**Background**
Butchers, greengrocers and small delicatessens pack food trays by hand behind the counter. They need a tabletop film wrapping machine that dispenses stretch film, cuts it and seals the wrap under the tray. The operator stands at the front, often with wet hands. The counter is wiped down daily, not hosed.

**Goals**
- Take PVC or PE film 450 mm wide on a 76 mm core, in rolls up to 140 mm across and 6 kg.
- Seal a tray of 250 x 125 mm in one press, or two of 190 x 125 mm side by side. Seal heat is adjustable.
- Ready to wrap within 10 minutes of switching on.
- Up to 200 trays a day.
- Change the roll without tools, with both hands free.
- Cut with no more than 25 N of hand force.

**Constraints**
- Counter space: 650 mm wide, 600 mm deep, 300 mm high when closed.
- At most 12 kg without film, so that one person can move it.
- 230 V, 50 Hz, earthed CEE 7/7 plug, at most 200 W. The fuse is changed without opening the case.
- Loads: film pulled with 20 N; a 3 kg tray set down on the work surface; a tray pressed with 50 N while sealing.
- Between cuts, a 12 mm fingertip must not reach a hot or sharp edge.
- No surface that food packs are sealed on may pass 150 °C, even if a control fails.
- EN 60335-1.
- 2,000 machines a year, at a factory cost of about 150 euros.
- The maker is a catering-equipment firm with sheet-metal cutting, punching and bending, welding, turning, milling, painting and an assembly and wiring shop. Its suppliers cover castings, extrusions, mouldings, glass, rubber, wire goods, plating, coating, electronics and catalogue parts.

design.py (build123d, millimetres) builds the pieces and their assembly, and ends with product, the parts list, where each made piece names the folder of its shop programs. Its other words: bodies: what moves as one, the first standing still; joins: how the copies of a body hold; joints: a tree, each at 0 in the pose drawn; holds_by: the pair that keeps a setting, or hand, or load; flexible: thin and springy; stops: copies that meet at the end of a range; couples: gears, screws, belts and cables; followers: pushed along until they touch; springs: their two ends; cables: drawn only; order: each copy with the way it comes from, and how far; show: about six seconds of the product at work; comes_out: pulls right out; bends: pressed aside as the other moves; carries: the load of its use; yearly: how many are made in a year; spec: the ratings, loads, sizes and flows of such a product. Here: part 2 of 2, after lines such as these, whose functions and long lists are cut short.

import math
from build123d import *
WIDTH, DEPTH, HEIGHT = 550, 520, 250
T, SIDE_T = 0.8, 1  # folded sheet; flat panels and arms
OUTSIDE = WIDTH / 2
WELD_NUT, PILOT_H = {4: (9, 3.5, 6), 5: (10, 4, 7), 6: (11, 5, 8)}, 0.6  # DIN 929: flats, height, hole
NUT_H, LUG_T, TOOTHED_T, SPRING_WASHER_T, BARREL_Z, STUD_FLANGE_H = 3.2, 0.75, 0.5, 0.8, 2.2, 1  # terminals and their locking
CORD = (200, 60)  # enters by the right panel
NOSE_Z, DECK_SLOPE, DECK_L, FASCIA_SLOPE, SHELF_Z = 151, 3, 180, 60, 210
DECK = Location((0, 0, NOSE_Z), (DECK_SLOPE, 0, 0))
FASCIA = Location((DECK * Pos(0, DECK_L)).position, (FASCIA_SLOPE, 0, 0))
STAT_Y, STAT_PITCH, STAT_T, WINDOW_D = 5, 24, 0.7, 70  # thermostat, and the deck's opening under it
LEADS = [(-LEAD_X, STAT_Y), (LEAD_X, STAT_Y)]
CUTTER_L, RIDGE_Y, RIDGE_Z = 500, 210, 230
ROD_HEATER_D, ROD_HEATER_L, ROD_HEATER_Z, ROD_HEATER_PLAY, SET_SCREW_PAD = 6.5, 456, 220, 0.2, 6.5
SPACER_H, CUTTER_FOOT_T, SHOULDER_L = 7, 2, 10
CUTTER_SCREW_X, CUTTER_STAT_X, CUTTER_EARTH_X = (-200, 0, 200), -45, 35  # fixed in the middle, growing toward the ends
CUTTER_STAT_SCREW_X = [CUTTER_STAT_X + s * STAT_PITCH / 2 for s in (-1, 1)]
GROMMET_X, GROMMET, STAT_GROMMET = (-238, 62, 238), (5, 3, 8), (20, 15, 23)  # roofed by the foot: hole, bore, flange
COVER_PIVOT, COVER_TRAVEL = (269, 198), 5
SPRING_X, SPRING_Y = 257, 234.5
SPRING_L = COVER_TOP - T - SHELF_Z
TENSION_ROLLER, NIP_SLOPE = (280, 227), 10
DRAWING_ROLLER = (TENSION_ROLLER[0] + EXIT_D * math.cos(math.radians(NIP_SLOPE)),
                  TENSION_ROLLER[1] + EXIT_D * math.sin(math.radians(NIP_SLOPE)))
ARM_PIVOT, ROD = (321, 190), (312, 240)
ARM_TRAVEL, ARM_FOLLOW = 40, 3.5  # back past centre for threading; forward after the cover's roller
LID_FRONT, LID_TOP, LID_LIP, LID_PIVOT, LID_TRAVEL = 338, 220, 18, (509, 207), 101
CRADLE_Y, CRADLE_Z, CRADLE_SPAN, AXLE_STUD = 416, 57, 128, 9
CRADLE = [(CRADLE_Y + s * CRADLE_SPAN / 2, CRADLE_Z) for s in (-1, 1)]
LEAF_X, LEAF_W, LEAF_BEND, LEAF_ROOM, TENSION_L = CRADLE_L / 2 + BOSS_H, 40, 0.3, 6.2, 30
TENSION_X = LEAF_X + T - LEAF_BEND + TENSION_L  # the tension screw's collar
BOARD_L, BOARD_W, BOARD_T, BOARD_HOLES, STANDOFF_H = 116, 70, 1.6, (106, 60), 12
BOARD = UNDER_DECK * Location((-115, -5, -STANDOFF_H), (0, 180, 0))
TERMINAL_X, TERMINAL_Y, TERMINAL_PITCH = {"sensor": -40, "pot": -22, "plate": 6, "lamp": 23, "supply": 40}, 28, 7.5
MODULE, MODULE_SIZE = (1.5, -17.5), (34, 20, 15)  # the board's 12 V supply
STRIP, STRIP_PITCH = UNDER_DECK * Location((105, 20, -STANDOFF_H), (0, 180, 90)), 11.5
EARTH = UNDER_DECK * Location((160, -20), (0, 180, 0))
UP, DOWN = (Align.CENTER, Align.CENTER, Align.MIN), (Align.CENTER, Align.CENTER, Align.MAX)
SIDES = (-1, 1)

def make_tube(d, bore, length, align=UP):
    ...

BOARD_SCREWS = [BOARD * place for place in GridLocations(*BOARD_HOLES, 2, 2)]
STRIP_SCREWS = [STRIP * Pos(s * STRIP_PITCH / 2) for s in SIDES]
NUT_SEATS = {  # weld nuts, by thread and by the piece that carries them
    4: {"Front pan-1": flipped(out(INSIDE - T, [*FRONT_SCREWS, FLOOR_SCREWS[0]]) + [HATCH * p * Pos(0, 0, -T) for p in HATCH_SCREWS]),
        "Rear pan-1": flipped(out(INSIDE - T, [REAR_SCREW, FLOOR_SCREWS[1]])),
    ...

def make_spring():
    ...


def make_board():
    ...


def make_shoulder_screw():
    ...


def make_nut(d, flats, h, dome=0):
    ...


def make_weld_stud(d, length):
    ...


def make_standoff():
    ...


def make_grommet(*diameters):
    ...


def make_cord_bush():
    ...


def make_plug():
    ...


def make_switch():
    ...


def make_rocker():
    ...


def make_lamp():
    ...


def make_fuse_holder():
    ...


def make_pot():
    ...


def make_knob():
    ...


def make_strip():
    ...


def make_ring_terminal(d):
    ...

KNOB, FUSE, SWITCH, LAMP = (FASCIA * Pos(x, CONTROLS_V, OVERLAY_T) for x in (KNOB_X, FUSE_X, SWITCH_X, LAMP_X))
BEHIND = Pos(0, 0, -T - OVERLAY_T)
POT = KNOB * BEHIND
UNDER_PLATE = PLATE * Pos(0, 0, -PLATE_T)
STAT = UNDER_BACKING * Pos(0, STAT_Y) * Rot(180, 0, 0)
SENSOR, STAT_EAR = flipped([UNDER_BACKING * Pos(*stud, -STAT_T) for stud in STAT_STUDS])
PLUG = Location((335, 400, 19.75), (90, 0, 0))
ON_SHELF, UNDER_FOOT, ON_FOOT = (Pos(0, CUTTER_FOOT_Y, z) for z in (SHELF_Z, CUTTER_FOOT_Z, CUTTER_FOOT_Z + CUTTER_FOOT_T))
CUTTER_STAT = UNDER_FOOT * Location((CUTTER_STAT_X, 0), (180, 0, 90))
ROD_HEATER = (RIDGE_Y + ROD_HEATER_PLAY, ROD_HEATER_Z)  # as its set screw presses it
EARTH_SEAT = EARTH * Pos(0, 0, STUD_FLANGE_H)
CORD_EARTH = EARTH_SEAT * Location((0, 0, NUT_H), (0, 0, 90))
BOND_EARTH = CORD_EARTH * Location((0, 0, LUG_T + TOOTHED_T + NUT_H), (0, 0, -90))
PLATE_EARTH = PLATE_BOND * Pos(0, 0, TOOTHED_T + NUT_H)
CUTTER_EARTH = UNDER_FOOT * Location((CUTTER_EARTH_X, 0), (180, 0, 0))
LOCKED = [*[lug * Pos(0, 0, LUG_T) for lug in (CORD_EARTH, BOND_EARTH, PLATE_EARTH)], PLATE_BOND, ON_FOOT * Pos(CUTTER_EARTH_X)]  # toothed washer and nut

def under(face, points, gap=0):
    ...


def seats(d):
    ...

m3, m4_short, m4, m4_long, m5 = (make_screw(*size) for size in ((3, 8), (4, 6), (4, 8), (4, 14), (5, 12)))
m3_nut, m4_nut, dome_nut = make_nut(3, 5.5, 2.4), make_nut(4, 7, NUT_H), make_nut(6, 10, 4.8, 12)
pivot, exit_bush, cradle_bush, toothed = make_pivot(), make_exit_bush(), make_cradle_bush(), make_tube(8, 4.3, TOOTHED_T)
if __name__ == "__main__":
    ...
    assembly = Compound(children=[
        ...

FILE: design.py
        *[place * m3 for place in under(UNDER_FOOT, [(x, 0) for x in CUTTER_STAT_SCREW_X], STAT_T)],  # Thermostat screw
        CUTTER_EARTH * Pos(0, 0, LUG_T) * m4,  # Cutter earth screw-1
        *[ON_SHELF * Pos(x) * make_tube(10, 5.3, SPACER_H) for x in CUTTER_SCREW_X],  # Cutter spacer
        ON_FOOT * Pos(0, 0, TOOTHED_T) * m4_long,  # Cutter screw, thread lock-1

        *[ON_FOOT * Pos(x) * make_tube(10, 5.3, 0.5) for x in CUTTER_SCREW_X[::2]],  # Cutter wave washer
        *[ON_SHELF * Pos(x, 0, PILOT_H - T) * make_shoulder_screw() for x in CUTTER_SCREW_X[::2]],  # Shoulder screw, thread lock
        *[ON_SHELF * Pos(x) * make_grommet(*GROMMET) for x in GROMMET_X],  # Grommet
        ON_SHELF * Pos(CUTTER_STAT_X) * make_grommet(*STAT_GROMMET),  # Thermostat grommet-1
        *[Pos(s * SPRING_X, SPRING_Y, SHELF_Z) * make_weld_stud(4, 16) for s in SIDES],  # Spring guide
        *[Pos(s * SPRING_X, SPRING_Y, SHELF_Z) * make_spring() for s in SIDES],  # Cover spring
        POT * make_pot(),  # Potentiometer-1
        POT * Pos(0, 0, -1.4) * Cylinder(3, 16.4, align=UP),  # Potentiometer shaft-1
        KNOB * make_nut(7, 10, 2),  # Potentiometer nut-1
        KNOB * Pos(0, 0, 1.5) * make_knob(),  # Knob-1
        FUSE * make_fuse_holder(),  # Fuse holder-1
        FUSE * BEHIND * Rot(180, 0, 0) * make_nut(12, 15, 4),  # Fuse holder nut-1
        SWITCH * make_switch(),  # Switch-1
        SWITCH * Location((0, 0, 0.5), (0, 8, 0)) * make_rocker(),  # Switch rocker-1
        LAMP * make_lamp(),  # Lamp-1
        BOARD * make_board(),  # Control board-1
        BOARD * Pos(*MODULE, BOARD_T) * Box(*MODULE_SIZE, align=UP),  # Power module-1
        *[place * Pos(0, 0, -STANDOFF_H) * make_standoff() for place in BOARD_SCREWS + STRIP_SCREWS],  # Standoff
        *[place * Pos(0, 0, BOARD_T) * m3 for place in BOARD_SCREWS],  # Board screw
        STRIP * make_strip(),  # Terminal strip-1
        *[place * Pos(0, 0, 3) * m3 for place in STRIP_SCREWS],  # Strip screw
        EARTH * make_weld_stud(4, 16),  # Earth stud-1
        *[place * make_ring_terminal(4) for place in (CORD_EARTH, BOND_EARTH, PLATE_EARTH, CUTTER_EARTH)],  # Earth terminal
        *[place * toothed for place in [*LOCKED, ON_FOOT]],  # Toothed washer
        *[place * m4_nut for place in [*[seat * Pos(0, 0, TOOTHED_T) for seat in LOCKED], EARTH_SEAT]],  # Earth nut
        Location((OUTSIDE, *CORD), (0, 90, 0)) * make_cord_bush(),  # Cord bush-1
        PLUG * make_plug(),  # Plug-1
    ])


def at(place, *point):
    return list((place * Pos(*point)).position)


def wire(finish, *points, d=2):
    ways = [Vector(b) - Vector(a) for a, b in zip(points[:1] + points, points[1:] + points[-1:])]
    return {"d": d, "finish": finish, "through": [["frame", list(p), list(w.normalized())] for p, w in zip(points, ways)]}


def tab(place, x, y, depth):
    """The end of a lead on a tab behind a panel part, and its way out."""
    return [at(place, x, y, -depth), at(place, x, y, -depth - 8)]


def stat_tab(place, side):
    return [at(place, 6 * side, 0, z) for z in (19, 30)]


def pot_tab(x):
    """Off the potentiometer's tab and straight down, clear of the fold between deck and fascia."""
    return [at(POT, x, -v, -depth) for v, depth in ((16.5, 3.5), (20, 4), (32, 12))]


def pole(n, side):
    """Terminal strip: -1 switched live, 0 neutral, 1 live; side 1 faces the cord."""
    return [at(STRIP, n * STRIP_PITCH, side * y, 4.3) for y in (6, 20)]


def terminal(name, side):
    x = TERMINAL_X[name] + side * TERMINAL_PITCH / 2
    return [at(BOARD, x, TERMINAL_Y + y, BOARD_T + z) for y, z in ((0, 1), (8, 4), (18, 14))]


def barrel(lug, y=0):
    return [at(lug, x, y, BARREL_Z + z) for x, z in ((16, 0), (22, 1))]


def down_grommet(x):
    return [at(ON_SHELF, x, 0, z) for z in (2, -4, -25)]


def heater_end(x):
    """Out of the heater, down through the bar's slit, and back under its foot to the grommet at x."""
    end = math.copysign(ROD_HEATER_L / 2, x)
    return [[end, *ROD_HEATER], [(end + x) / 2, RIDGE_Y, ROD_HEATER_Z - 1], [x, RIDGE_Y + 1, SHELF_Z + 3.5], at(ON_SHELF, x, -4, 4.5), *down_grommet(x)]


def lead(colour, start, end, *between, d=2):
    return wire(colour + " silicone rubber", *start, *between, *end[::-1], d=d)


def copies(name, *numbers):
    return [f"{name}-{n}" for n in numbers]


def put(names, way, travel=40):
    return {"put": [names] if isinstance(names, str) else names, "from": list(way), "travel": travel}


def both_sides(name, left, right, travel=20):
    return [put(copies(name, *left), LEFT, travel), put(copies(name, *right), RIGHT, travel)]


def roller(kind, n):
    return [f"{kind} roller-{n}", *copies(f"{kind} bush", 2 * n - 1, 2 * n)]


def roller_group(kind, n, last):
    tube, left, right = roller(kind, n)
    return {"group": tube.lower(), "steps": [{"put": [tube]}, put(left, LEFT), put(right, RIGHT), put(f"{kind} axle-{n}", LEFT, 600), last]}


def locked(n, way):
    return [put(f"Toothed washer-{n}", way), put(f"Earth nut-{n}", way)]


def with_nuts(piece):
    return [{"put": [piece]}, *[put(nut, Plane(place).z_dir, 10) for nut, on, place in WELDED if on == piece]]


def made(folder, material, finish):
    return {"folder": folder, "material": material, "finish": finish}


def bought(name, material, finish, grams, **more):
    return {"bought": name, "material": material, "finish": finish, "grams": grams, **more}


def thread(male, d, pitch, start, end):
    return {"male": male, "d": d, "pitch": pitch, "from": [0, 0, start], "to": [0, 0, end]}


def hinge(name, on, point, **more):
    return {"name": name, "type": "hinge", "on": on, "moves": name, "at": [0, *point], "axis": [1, 0, 0], **more}


LEFT, RIGHT, ABOVE, BELOW = (-1, 0, 0), (1, 0, 0), (0, 0, 1), (0, 0, -1)
OFF_DECK, OFF_FASCIA = Plane(DECK).z_dir, Plane(FASCIA).z_dir
STEEL, SHEET = "stainless steel", "stainless steel 430"
POT_NAME = "rotary potentiometer 16 mm, 20k linear, splined shaft 15, M7"
SWITCH_NAME = "lit rocker switch 27 x 15, cut-out 24 x 12, 1-pole, 6 A, 230 V, green"
FUSE_NAME = "panel fuse holder M12 with cap and fuse 5 x 20, T 2 A, 250 V"
PIVOT_SCREW, AXLE_SCREW, CUTTER_SCREW, SHOULDER_SCREW, FOOT_SCREW = (name + " screw, thread lock" for name in ("Pivot", "Axle", "Cutter", "Shoulder", "Foot"))
WELDED = [(f"Weld nut M{d}-{n}", *seat) for d in NUT_SEATS for n, seat in enumerate(seats(d), 1)]

DECK_STUDS = copies("Spring guide", 1, 2) + copies("Standoff", 1, 2, 3, 4, 5, 6) + ["Earth stud-1"]
SHELF_GROMMETS = copies("Grommet", 1, 2, 3) + ["Thermostat grommet-1"]
SHEATH_END = [[OUTSIDE - 25, *CORD], [OUTSIDE - 35, *CORD]]
TENSION_IN = TENSION_X - OUTSIDE  # mm until the tension screw's collar seats; one turn each

product = {
    "name": "Tabletop film wrapping machine with hot cutter and hot plate",
    "yearly": 2000,
    "pieces": {
        "Front pan": made("front_pan", SHEET, STEEL),
        "Rear pan": made("rear_pan", SHEET, STEEL),
        "Left panel": made("left_panel", SHEET, STEEL),
        "Right panel": made("right_panel", SHEET, STEEL),
        "Deck": made("deck", SHEET, STEEL),
        "Hatch": made("hatch", SHEET, STEEL),
        "Lid": made("lid", SHEET, STEEL),
        "Hinge bracket": made("hinge_bracket", SHEET, STEEL),
        "Cutter cover": made("cutter_cover", SHEET, STEEL),
        "Swing arm": made("swing_arm", SHEET, STEEL),
        "Support": made("support", SHEET, STEEL),
        "Collar": made("collar", "silicone", "black rubber"),
        "Plate frame": made("plate_frame", "pbt-gf30", "black plastic"),
        "Overlay": made("overlay", "PC V0", "#38383a plastic"),  # flame-retardant film, UL 94 V-0 at 0.25: the mains parts seat on it
        "Pivot": made("pivot", "brass C360", "brass"),
        "Long pivot": made("long_pivot", "brass C360", "brass"),
        "Cross rod": made("cross_rod", "aluminium 6061-T6", "aluminium"),
        "Exit axle": made("exit_axle", "stainless steel 303", STEEL),
        "Exit roller": made("exit_roller", "aluminium 6063-T6", "aluminium"),
        "Exit bush": made("exit_bush", "acetal (POM)", "#7f9fd8 plastic"),
        "Cradle axle": made("cradle_axle", "stainless steel 303", STEEL),
        "Cradle roller": made("cradle_roller", "aluminium 6063-T6", "aluminium"),
        "Cradle bush": made("cradle_bush", "acetal (POM)", "#7f9fd8 plastic"),
        "Thrust sleeve": made("thrust_sleeve", "aluminium 6063-T6", "aluminium"),
        "Leaf sleeve": made("leaf_sleeve", "aluminium 6063-T6", "aluminium"),
        "Brake leaf": {**made("brake_leaf", "stainless spring steel 301", STEEL), "flexible": True},
        "Top plate": made("top_plate", "aluminium 5052-H32", "#8e9094 paint"),
        "Backing sheet": made("backing_sheet", "aluminium 5052-H32", "aluminium"),
        "Cutter bar": made("cutter_bar", "aluminium 6063-T6", "black paint"),
        "Cover spring": made("cover_spring", "stainless steel 304", STEEL),

        "Control board": made("control_board", "FR4", "green plastic"),
        **{name: {"bought": size, "finish": STEEL} for size, names in {
            "ISO7045 M3x8": [AXLE_SCREW, "Strip screw", "Board screw", "Thermostat screw"], "ISO7045 M4x6": ["Case screw", "Deck screw", "Hatch screw"],
            "ISO7045 M4x8": [PIVOT_SCREW, "Cutter earth screw"], "ISO7045 M4x14": [CUTTER_SCREW], "ISO7045 M5x12": [FOOT_SCREW],
            "ISO4032 M3": ["Thermostat nut"], "ISO4032 M4": ["Earth nut"], "ISO7040 M5": ["Plate lock nut"], "DIN1587 M6": ["Dome nut"],
            "ISO4026 M3x4": ["Heater set screw"], "STUD M4x12": ["Plate earth stud"], "DIN137 M5": ["Cutter wave washer"],
            "ISO7089 M6": ["Axle washer"], "DIN6799 5": ["Exit clip"]}.items() for name in names},
        **{f"Weld nut M{d}": bought(f"hexagon weld nut M{d}, DIN 929", "stainless steel 304", STEEL, grams, threads=[thread(False, d, pitch, -PILOT_H, WELD_NUT[d][1])])
           for d, pitch, grams in ((4, 0.7, 1.1), (5, 0.8, 1.7), (6, 1, 2.5))},
        SHOULDER_SCREW: bought("shoulder screw 5 x 10, M4, stainless", "stainless steel 304", STEEL, 4, threads=[thread(True, 4, 0.7, -2, -8)]),
        "Toothed washer": bought("toothed lock washer M4, DIN 6797 A", "stainless steel 304", STEEL, 0.1),
        "Spring washer": bought("spring lock washer M3, DIN 127 B, 3.1 x 6.2 x 0.8", "stainless steel 304", STEEL, 0.1),
        "Plate washer": bought("large or penny washer M5, 20 x 1.2", "stainless steel 304", STEEL, 2.8),
        "Plate sleeve": bought("aluminium round spacer M5 x 18, plain, outside 10", "aluminium 6061-T6", "aluminium", 2.7),
        "Plate seal": bought("silicone washer 10 x 18 x 5, 40 Shore A", "silicone", "black rubber", 1),
        "Plate stud": bought("weld stud M5 x 30, ISO 13918 PT, aluminium", "aluminium 5052-H32", "aluminium", 1.4, threads=[thread(True, 5, 0.8, 2, 30)]),
        "Earth stud": bought("earth weld stud M4 x 16, ISO 13918 PT, stainless", "stainless steel 304", STEEL, 1.5, threads=[thread(True, 4, 0.7, 1, 16)]),
        "Spring guide": bought("weld pin 4 x 16, ISO 13918 UT, stainless", "stainless steel 304", STEEL, 1.7),
        "Thermostat stud": bought("weld stud M3 x 8, ISO 13918 PT, aluminium", "aluminium 5052-H32", "aluminium", 0.2, threads=[thread(True, 3, 0.5, 2, 8)]),
        "Tension screw": bought("knurled thumb screw M6 x 30, with collar, head 24 x 15", "brass C360", "nickel", 34, threads=[thread(True, 6, 1, 0, -TENSION_L)]),
        "Foot": bought("rubber foot 25 x 20, screw hole M5, 14 kg", "rubber", "black rubber", 9.5),
        "Edge trim": bought("push-on edge trim for 1 mm sheet, cut from the coil", "PVC", "white plastic", 4.5, flexible=True),
        "Warning label": bought("self-adhesive hot-surface warning triangle, polyimide", "polyimide", "#e8c81e plastic", 0.1),
        "Film roll": bought("stretch film roll 450 x 130, core 76", "PVC", "#e6d9a8 plastic", 4000, prop=True),
        "Plate heater": bought("mica heater 430 x 120, 230 V 135 W, with thermal fuse", "mica", "#b9b2a0 paint", 160),
        "Cutter heater": bought("rod heater 6.5 x 456, 230 V 60 W, with thermal fuse, potted ends, double-insulated silicone leads", "stainless steel 304", STEEL, 65),
        "Cutter thermostat": bought("half-inch ceramic bimetal thermostat with fixed bracket, opens at 160 C, 250 V 10 A", "ceramic", "white paint", 8),
        "Thermostat": bought("half-inch bimetal thermostat with fixed bracket, opens at 130 C, 250 V 10 A", "phenolic", "black plastic", 6),
        "Plate sensor": bought("NTC thermistor 100k, B 3950, potted in an M3 ring lug, 200 C", "copper, tinned", "tin", 1),
        "Cutter spacer": bought("steatite spacer M5 x 7, bore 5.3, outside 10", "ceramic", "white paint", 1),
        "Grommet": bought("silicone grommet for a 5 mm hole, 5 x 3, 1 mm panel", "silicone", "black rubber", 0.2, flexible=True),
        "Thermostat grommet": bought("silicone grommet for a 20 mm hole, 20 x 15, 1 mm panel", "silicone", "black rubber", 1.4, flexible=True),
        "Potentiometer": bought(POT_NAME, "zinc steel", "zinc steel", 6.5, threads=[thread(True, 7, 0.75, 1, 7)]),
        "Potentiometer shaft": bought(POT_NAME, "pa6", "black plastic", 0.8),
        "Potentiometer nut": bought(POT_NAME, "nickel brass", "nickel", 0.8, threads=[thread(False, 7, 0.75, 0, 2)]),
        "Knob": bought("control knob for shaft 6 mm knurled 18T, 15 x 16, skirt 24", "abs", "#e4e2dc plastic", 3),
        "Fuse holder": bought(FUSE_NAME, "phenolic", "black plastic", 7, threads=[thread(True, 12, 1, 0, -10)]),
        "Fuse holder nut": bought(FUSE_NAME, "pa66", "black plastic", 0.6, threads=[thread(False, 12, 1, 0, 4)]),
        "Switch": bought(SWITCH_NAME, "pa66", "black plastic", 4),
        "Switch rocker": bought(SWITCH_NAME, "pc", "#18b048 plastic", 1),
        "Lamp": bought("snap-in neon indicator lamp 37 x 14, cut-out 34 x 11, 230 V", "pc", "#f0f0ee plastic", 5),
        "Power module": bought("potted power supply module 34 x 20 x 15 for board mounting, 230 V AC to 12 V DC, 3 W", "pbt-gf30", "black plastic", 20),
        "Standoff": bought("tapped weld stud M3, 6 x 12, ISO 13918 IT, stainless", "stainless steel 304", STEEL, 2.3, threads=[thread(False, 3, 0.5, 3, STANDOFF_H)]),
        "Terminal strip": bought("screw terminal strip, 3 poles at 11.5, 450 V", "pa6", "white plastic", 16),
        "Earth terminal": bought("earth ring terminal M4, crimped, 0.75 mm2", "copper, tinned", "tin", 0.6),
        "Cord bush": bought("snap-in strain relief bush for 1 mm panel, hole 12 x 10.8, cord 6.8", "pa6", "black plastic", 1.4),
        "Plug": bought("moulded earthed mains plug CEE 7/7 on 1.5 m rubber cord 3 x 0.75 mm2, 10 A", "pvc", "black plastic", 140),
    },
    "bodies": {
        "frame": ["Front pan-1"],  # with the film roll, which only lies on the cradle rollers, turns with them and lifts out
        "lid": ["Lid-1", *copies("Hinge bracket", 1, 2)],
        "cover": ["Cutter cover-1", "Warning label-1", "Exit axle-1", *copies("Exit clip", 1, 2), *copies(AXLE_SCREW, 1, 2)],
        "swing frame": [*copies("Swing arm", 1, 2), "Cross rod-1", "Exit axle-2", *copies("Exit clip", 3, 4), *copies(AXLE_SCREW, 3, 4, 5, 6)],
        "tension roller": roller("Exit", 1),
        "drawing roller": roller("Exit", 2),
        "front cradle": roller("Cradle", 1),
        "rear cradle": roller("Cradle", 2),
        "tension": ["Tension screw-1"],
        "knob": ["Knob-1", "Potentiometer shaft-1"],
        "rocker": ["Switch rocker-1"],
    },
    "joins": [
        *[[bush, roller(kind, n)[0], how] for kind, how in (("Exit", "press"), ("Cradle", "snap")) for n in (1, 2) for bush in roller(kind, n)[1:]],
        *[[nut, piece, "weld"] for nut, piece, _ in WELDED],  # projection welds
        *[[bracket, "Lid-1", "weld"] for bracket in copies("Hinge bracket", 1, 2)],  # three spot welds each
        *[[stud, "Deck-1", "weld"] for stud in DECK_STUDS],  # capacitor discharge
        *[[stud, "Top plate-1", "weld"] for stud in copies("Plate stud", 1, 2, 3, 4) + copies("Thermostat stud", 1, 2)],  # capacitor discharge
        ["Power module-1", "Control board-1", "solder"],  # by four pins, which are not drawn
        ["Plate earth stud-1", "Top plate-1", "press"],
        ["Overlay-1", "Deck-1", "glue"],
        ["Plate frame-1", "Deck-1", "glue"],  # silicone, which also seals its foot
        ["Warning label-1", "Cutter cover-1", "glue"],
        ["Edge trim-1", "Left panel-1", "clamp"],
        ["Edge trim-2", "Right panel-1", "clamp"],
        *[[part, "Deck-1", "snap"] for part in ("Switch-1", "Lamp-1", "Collar-1", *SHELF_GROMMETS)],
        ["Cord bush-1", "Right panel-1", "snap"],
        ["Knob-1", "Potentiometer shaft-1", "press"],  # on 18 splines, drawn plain
    ],
    "joints": [
        hinge("lid", "frame", LID_PIVOT, range=[-LID_TRAVEL, 0], holds_by="hand"),
        hinge("cover", "frame", COVER_PIVOT, range=[0, COVER_TRAVEL]),
        hinge("swing frame", "frame", ARM_PIVOT, range=[-ARM_TRAVEL, ARM_FOLLOW], after={"lid": -90}),
        hinge("tension roller", "cover", TENSION_ROLLER),
        hinge("drawing roller", "swing frame", DRAWING_ROLLER),
        hinge("front cradle", "frame", CRADLE[0]),
        hinge("rear cradle", "frame", CRADLE[1]),
        {"name": "tension", "type": "screw", "on": "frame", "moves": "tension", "at": [0, CRADLE_Y, CRADLE_Z], "axis": list(LEFT), "pitch": 1,
         "range": [360 * (TENSION_IN - TENSION_L), 360 * TENSION_IN], "comes_out": True, "holds_by": ["Tension screw-1", "Brake leaf-1"]},
        {"name": "knob", "type": "hinge", "on": "frame", "moves": "knob", "at": at(KNOB), "axis": list(-OFF_FASCIA), "range": [0, 300]},
        {"name": "rocker", "type": "hinge", "on": "frame", "moves": "rocker", "at": at(SWITCH, 0, 0, 0.5), "axis": list(-Plane(FASCIA).y_dir), "range": [0, 16]},
    ],
    "stops": [  # lid, cover and swing frame meet their stops on both sides; one is named
        {"joint": "lid", "at": 0, "between": ["Lid-1", "Left panel-1"]},
        {"joint": "lid", "at": -LID_TRAVEL, "between": ["Lid-1", "Rear pan-1"]},
        {"joint": "cover", "at": 0, "between": ["Cutter cover-1", "Front pan-1"]},
        {"joint": "cover", "at": COVER_TRAVEL, "between": ["Cutter cover-1", "Deck-1"]},
        {"joint": "swing frame", "at": -ARM_TRAVEL, "between": ["Swing arm-1", "Pivot-3"]},
        {"joint": "tension", "at": 360 * TENSION_IN, "between": ["Tension screw-1", "Right panel-1"]},
    ],
    "followers": [{"joint": "swing frame", "between": ["Exit roller-2", "Exit roller-1"], "toward": 1}],
    # The film, which is not drawn, runs in the nip and turns both exit rollers, the front cradle roller and the roll; the roll turns the rear one
    "couples": [{"follows": "drawing roller", "drive": "tension roller", "between": ["Exit roller-2", "Exit roller-1"], "friction": True}],
    "bends": [["Brake leaf-1", "Tension screw-1"]],  # drawn flat; it bows, and its ends rub on the cradle bushes
    "springs": [{"copy": f"Cover spring-{n}", "from": ["frame", [s * SPRING_X, SPRING_Y, SHELF_Z]],
                 "to": ["cover", [s * SPRING_X, SPRING_Y, SHELF_Z + SPRING_L]]} for n, s in enumerate(SIDES, 1)],
    "cables": [
        wire("black rubber", at(PLUG, 0, 0, 62), at(PLUG, 0, 0, 100), [325, 225, 35], [OUTSIDE + 25, *CORD], [OUTSIDE + 8, *CORD], SHEATH_END[0],
             d=6.8),  # 1.5 m long
        lead("brown", SHEATH_END, pole(1, 1), [190, 160, 105]),
        lead("blue", SHEATH_END, pole(0, 1), [195, 150, 100]),
        lead("green-yellow", SHEATH_END, barrel(CORD_EARTH), [215, 170, 50], [190, 125, 60], [165, 105, 120]),  # the longest core
        lead("green-yellow", barrel(BOND_EARTH, -1), [*barrel(PLATE_EARTH), at(PLATE_EARTH, 25, 0, 25)], [70, 55, 125], [0, 60, 122]),
        lead("green-yellow", barrel(BOND_EARTH, 1), barrel(CUTTER_EARTH) + down_grommet(GROMMET_X[1]), [115, 75, 115], [75, 205, 130], d=GROMMET[1]),
        lead("brown", pole(1, -1), tab(FUSE, 0, 0, 29), [55, 150, 125], [15, 222, 135]),
        lead("brown", tab(FUSE, 5.3, 0, 18), tab(SWITCH, -7, 0, 19), [38, 225, 160]),
        lead("black", tab(SWITCH, 0, 0, 19), pole(-1, -1), [58, 205, 140], [62, 115, 120]),
        lead("blue", tab(SWITCH, 7, 0, 19), pole(0, -1), [72, 205, 148], [70, 125, 132]),
        lead("black", pole(-1, 1), stat_tab(CUTTER_STAT, 1), [135, 110, 115], [60, 190, 105], [-35, 218, 150]),
        lead("black", heater_end(GROMMET_X[0]), stat_tab(CUTTER_STAT, -1), [-150, 230, 155], [-60, 230, 170], d=GROMMET[1]),
        lead("blue", heater_end(GROMMET_X[2]), pole(0, 1), [215, 200, 135], [160, 125, 125], d=GROMMET[1]),
        lead("black", pole(-1, -1), terminal("supply", 1), [40, 135, 110], [-130, 165, 112]),
        lead("blue", pole(0, -1), terminal("supply", -1), [45, 142, 114], [-125, 158, 116]),
        lead("white", terminal("pot", -1), pot_tab(0), [-83, 172, 134]),
        lead("white", terminal("pot", 1), pot_tab(5), [-78, 172, 139]),  # clockwise is hotter
        *[lead("white", terminal("sensor", s), [*barrel(SENSOR, s), at(SENSOR, 23, s, 25)], [-48, 125, 122 + 2 * s], [0, 72 + 2 * s, 115]) for s in SIDES],
        lead("black", terminal("plate", -1), stat_tab(STAT, 1), [-70, 145, 105], [0, 110, 112]),
        lead("black", stat_tab(STAT, -1), tab(UNDER_PLATE, *LEADS[0], 10), at(UNDER_PLATE, -17, STAT_Y, -38)),
        lead("blue", terminal("plate", 1), tab(UNDER_PLATE, *LEADS[1], 10), [-70, 150, 100], [15, 115, 108], at(UNDER_PLATE, *LEADS[1], -35)),
        lead("black", terminal("lamp", 1), tab(LAMP, 7, 0, 22), [-90, 178, 118], [100, 228, 125]),
        lead("blue", terminal("lamp", -1), tab(LAMP, -7, 0, 22), [-85, 172, 122], [90, 225, 130]),
    ],
    "order": [
        *with_nuts("Front pan-1"),
        {"group": "rear", "steps": with_nuts("Rear pan-1")},
        put("@rear", (0, 1, 0), 60),
        put(copies("Foot", 1, 2, 3, 4), BELOW),
        put(copies(FOOT_SCREW, 1, 2, 3, 4), BELOW),
        {"group": "left side", "steps": with_nuts("Left panel-1")},
        put("@left side", LEFT),
        put(copies("Case screw", 1, 2, 3, 4), LEFT),
        *[roller_group("Cradle", n, put(f"Thrust sleeve-{n}", LEFT, 50)) for n in (1, 2)],
        {"put": ["@cradle roller-1", "@cradle roller-2"], "path": [[12, 0, 0], [0, -20, 0], [0, 0, 250]]},
        put("Brake leaf-1", RIGHT),
        put(copies("Leaf sleeve", 1, 2), RIGHT, 50),
        {"group": "right side", "steps": with_nuts("Right panel-1")},
        put("@right side", RIGHT),
        put(copies("Case screw", 5, 6, 7, 8) + ["Tension screw-1", "Cord bush-1", "Plug-1"], RIGHT),
        put("Pivot-3", RIGHT), put("Pivot-4", LEFT),
        *both_sides(PIVOT_SCREW, [7], [8]),
        *both_sides("Axle washer", (1, 2), (3, 4)),
        *both_sides("Dome nut", (1, 2), (3, 4)),
        {"group": "hot plate", "steps": [
            {"put": ["Top plate-1"]},  # its studs go on before the PTFE is baked
            put("Plate earth stud-1", OFF_DECK),
            put(copies("Plate stud", 1, 2, 3, 4) + copies("Thermostat stud", 1, 2), -OFF_DECK),
            *locked(4, -OFF_DECK),
            *[put(names, -OFF_DECK) for names in ("Plate heater-1", "Backing sheet-1", "Thermostat-1", ["Plate sensor-1", "Earth terminal-3"],
                                                  copies("Spring washer", 1, 2), copies("Thermostat nut", 1, 2))],
            *locked(3, -OFF_DECK),
            put(copies("Plate sleeve", 1, 2, 3, 4), -OFF_DECK),
            put(copies("Support", 1, 2), -OFF_DECK)]},
        {"group": "cutter", "steps": [
            {"put": ["Cutter bar-1"]},
            put("Cutter heater-1", RIGHT, 520),
            put("Heater set screw-1", (0, -1, 0)),
            put(["Cutter thermostat-1", "Earth terminal-4"], BELOW),
            put([*copies("Thermostat screw", 1, 2), "Cutter earth screw-1"], BELOW),
            put(copies("Spring washer", 3, 4), ABOVE),
            put(copies("Thermostat nut", 3, 4), ABOVE),
            *locked(5, ABOVE)]},
        {"group": "board", "steps": [{"put": ["Control board-1"]}, put("Power module-1", -OFF_DECK)]},
        {"group": "deck", "steps": [
            *with_nuts("Deck-1"),
            put(DECK_STUDS[:2], ABOVE),
            put(DECK_STUDS[2:], -OFF_DECK),
            put("Collar-1", OFF_DECK),
            put("Plate frame-1", OFF_DECK),
            put("Earth nut-6", -OFF_DECK),
            put("Overlay-1", OFF_FASCIA),
            put(["Potentiometer-1", "Potentiometer shaft-1"], -OFF_FASCIA, 20),
            put(["Switch-1", "Switch rocker-1"], OFF_FASCIA),
            put(["Potentiometer nut-1", "Fuse holder-1", "Lamp-1"], OFF_FASCIA),
            put("Fuse holder nut-1", -OFF_FASCIA, 32),
            put("Knob-1", OFF_FASCIA),
            put("@hot plate", OFF_DECK),
            *[put(copies(name, 1, 2, 3, 4), -OFF_DECK) for name in ("Plate seal", "Plate washer", "Plate lock nut")],
            put(copies("Cutter spacer", 1, 2, 3) + SHELF_GROMMETS, ABOVE),
            put("@cutter", ABOVE),
            put(["Toothed washer-6", *copies("Cutter wave washer", 1, 2)], ABOVE),
            put(copies(CUTTER_SCREW, 1) + copies(SHOULDER_SCREW, 1, 2), ABOVE),
            put(["@board", "Terminal strip-1"], -OFF_DECK),
            put(copies("Board screw", 1, 2, 3, 4) + copies("Strip screw", 1, 2), -OFF_DECK)]},
        put("@deck", ABOVE, 120),
        *both_sides("Deck screw", (1, 2, 5), (3, 4, 6)),
        put("Earth terminal-1", -OFF_DECK), *locked(1, -OFF_DECK),  # the cord is connected through the hatch
        put("Earth terminal-2", -OFF_DECK), *locked(2, -OFF_DECK),
        put("Hatch-1", BELOW, 15),
        put(copies("Hatch screw", 1, 2, 3, 4, 5, 6), BELOW, 15),
        put(copies("Cover spring", 1, 2), ABOVE),
        roller_group("Exit", 1, put(copies("Exit clip", 1, 2), BELOW)),
        {"group": "cover", "steps": [{"put": ["Cutter cover-1"]}, put(["@exit roller-1", "Warning label-1"], ABOVE),
                                     *both_sides(AXLE_SCREW, [1], [2]), put("Long pivot-1", RIGHT), put("Long pivot-2", LEFT)]},
        {"put": ["@cover"], "path": [[0, 4, 0], [0, 0, 100]]},
        *both_sides(PIVOT_SCREW, [1], [2]),
        roller_group("Exit", 2, put(copies("Exit clip", 3, 4), BELOW)),
        {"group": "swing frame", "steps": [{"put": ["Swing arm-1"]}, put(["@exit roller-2", "Cross rod-1"], RIGHT), put("Swing arm-2", RIGHT),
                                           *both_sides(AXLE_SCREW, (3, 4), (5, 6)), put("Long pivot-3", RIGHT), put("Long pivot-4", LEFT)]},
        {"put": ["@swing frame"], "path": [[0, 35, 0], [0, 0, 110]]},
        *both_sides(PIVOT_SCREW, [3], [4]),
        put("Film roll-1", ABOVE, 200),
        {"group": "lid", "steps": [{"put": ["Lid-1"]}, put(copies("Hinge bracket", 1, 2), BELOW), put("Pivot-1", RIGHT), put("Pivot-2", LEFT)]},
        put("@lid", ABOVE),
        *both_sides(PIVOT_SCREW, [5], [6]),
        put(copies("Edge trim", 1, 2), (0, -0.6, 0.8), 20),
    ],
    "show": [
        {"move": {"rocker": 16, "knob": 220, "tension": 720}, "seconds": 0.8},
        {"light": True, "seconds": 0.4},
        {"move": {"lid": -95}, "seconds": 1},
        {"move": {"front cradle": -518, "rear cradle": -518, "tension roller": 1440}, "seconds": 1.6},
        {"move": {"lid": 0}, "seconds": 1},
        {"move": {"cover": COVER_TRAVEL}, "seconds": 0.7},
        {"move": {"cover": 0}, "seconds": 0.5},
    ],
    "carries": [{"on": ["Lid-1"], "newtons": 30}, {"on": ["Top plate-1"], "newtons": 50}],
    "spec": {"size": [None, DEPTH, HEIGHT], "volts": 230, "watts": 200, "hot": {"Cutter heater-1": 150, "Plate heater-1": 100}},
}
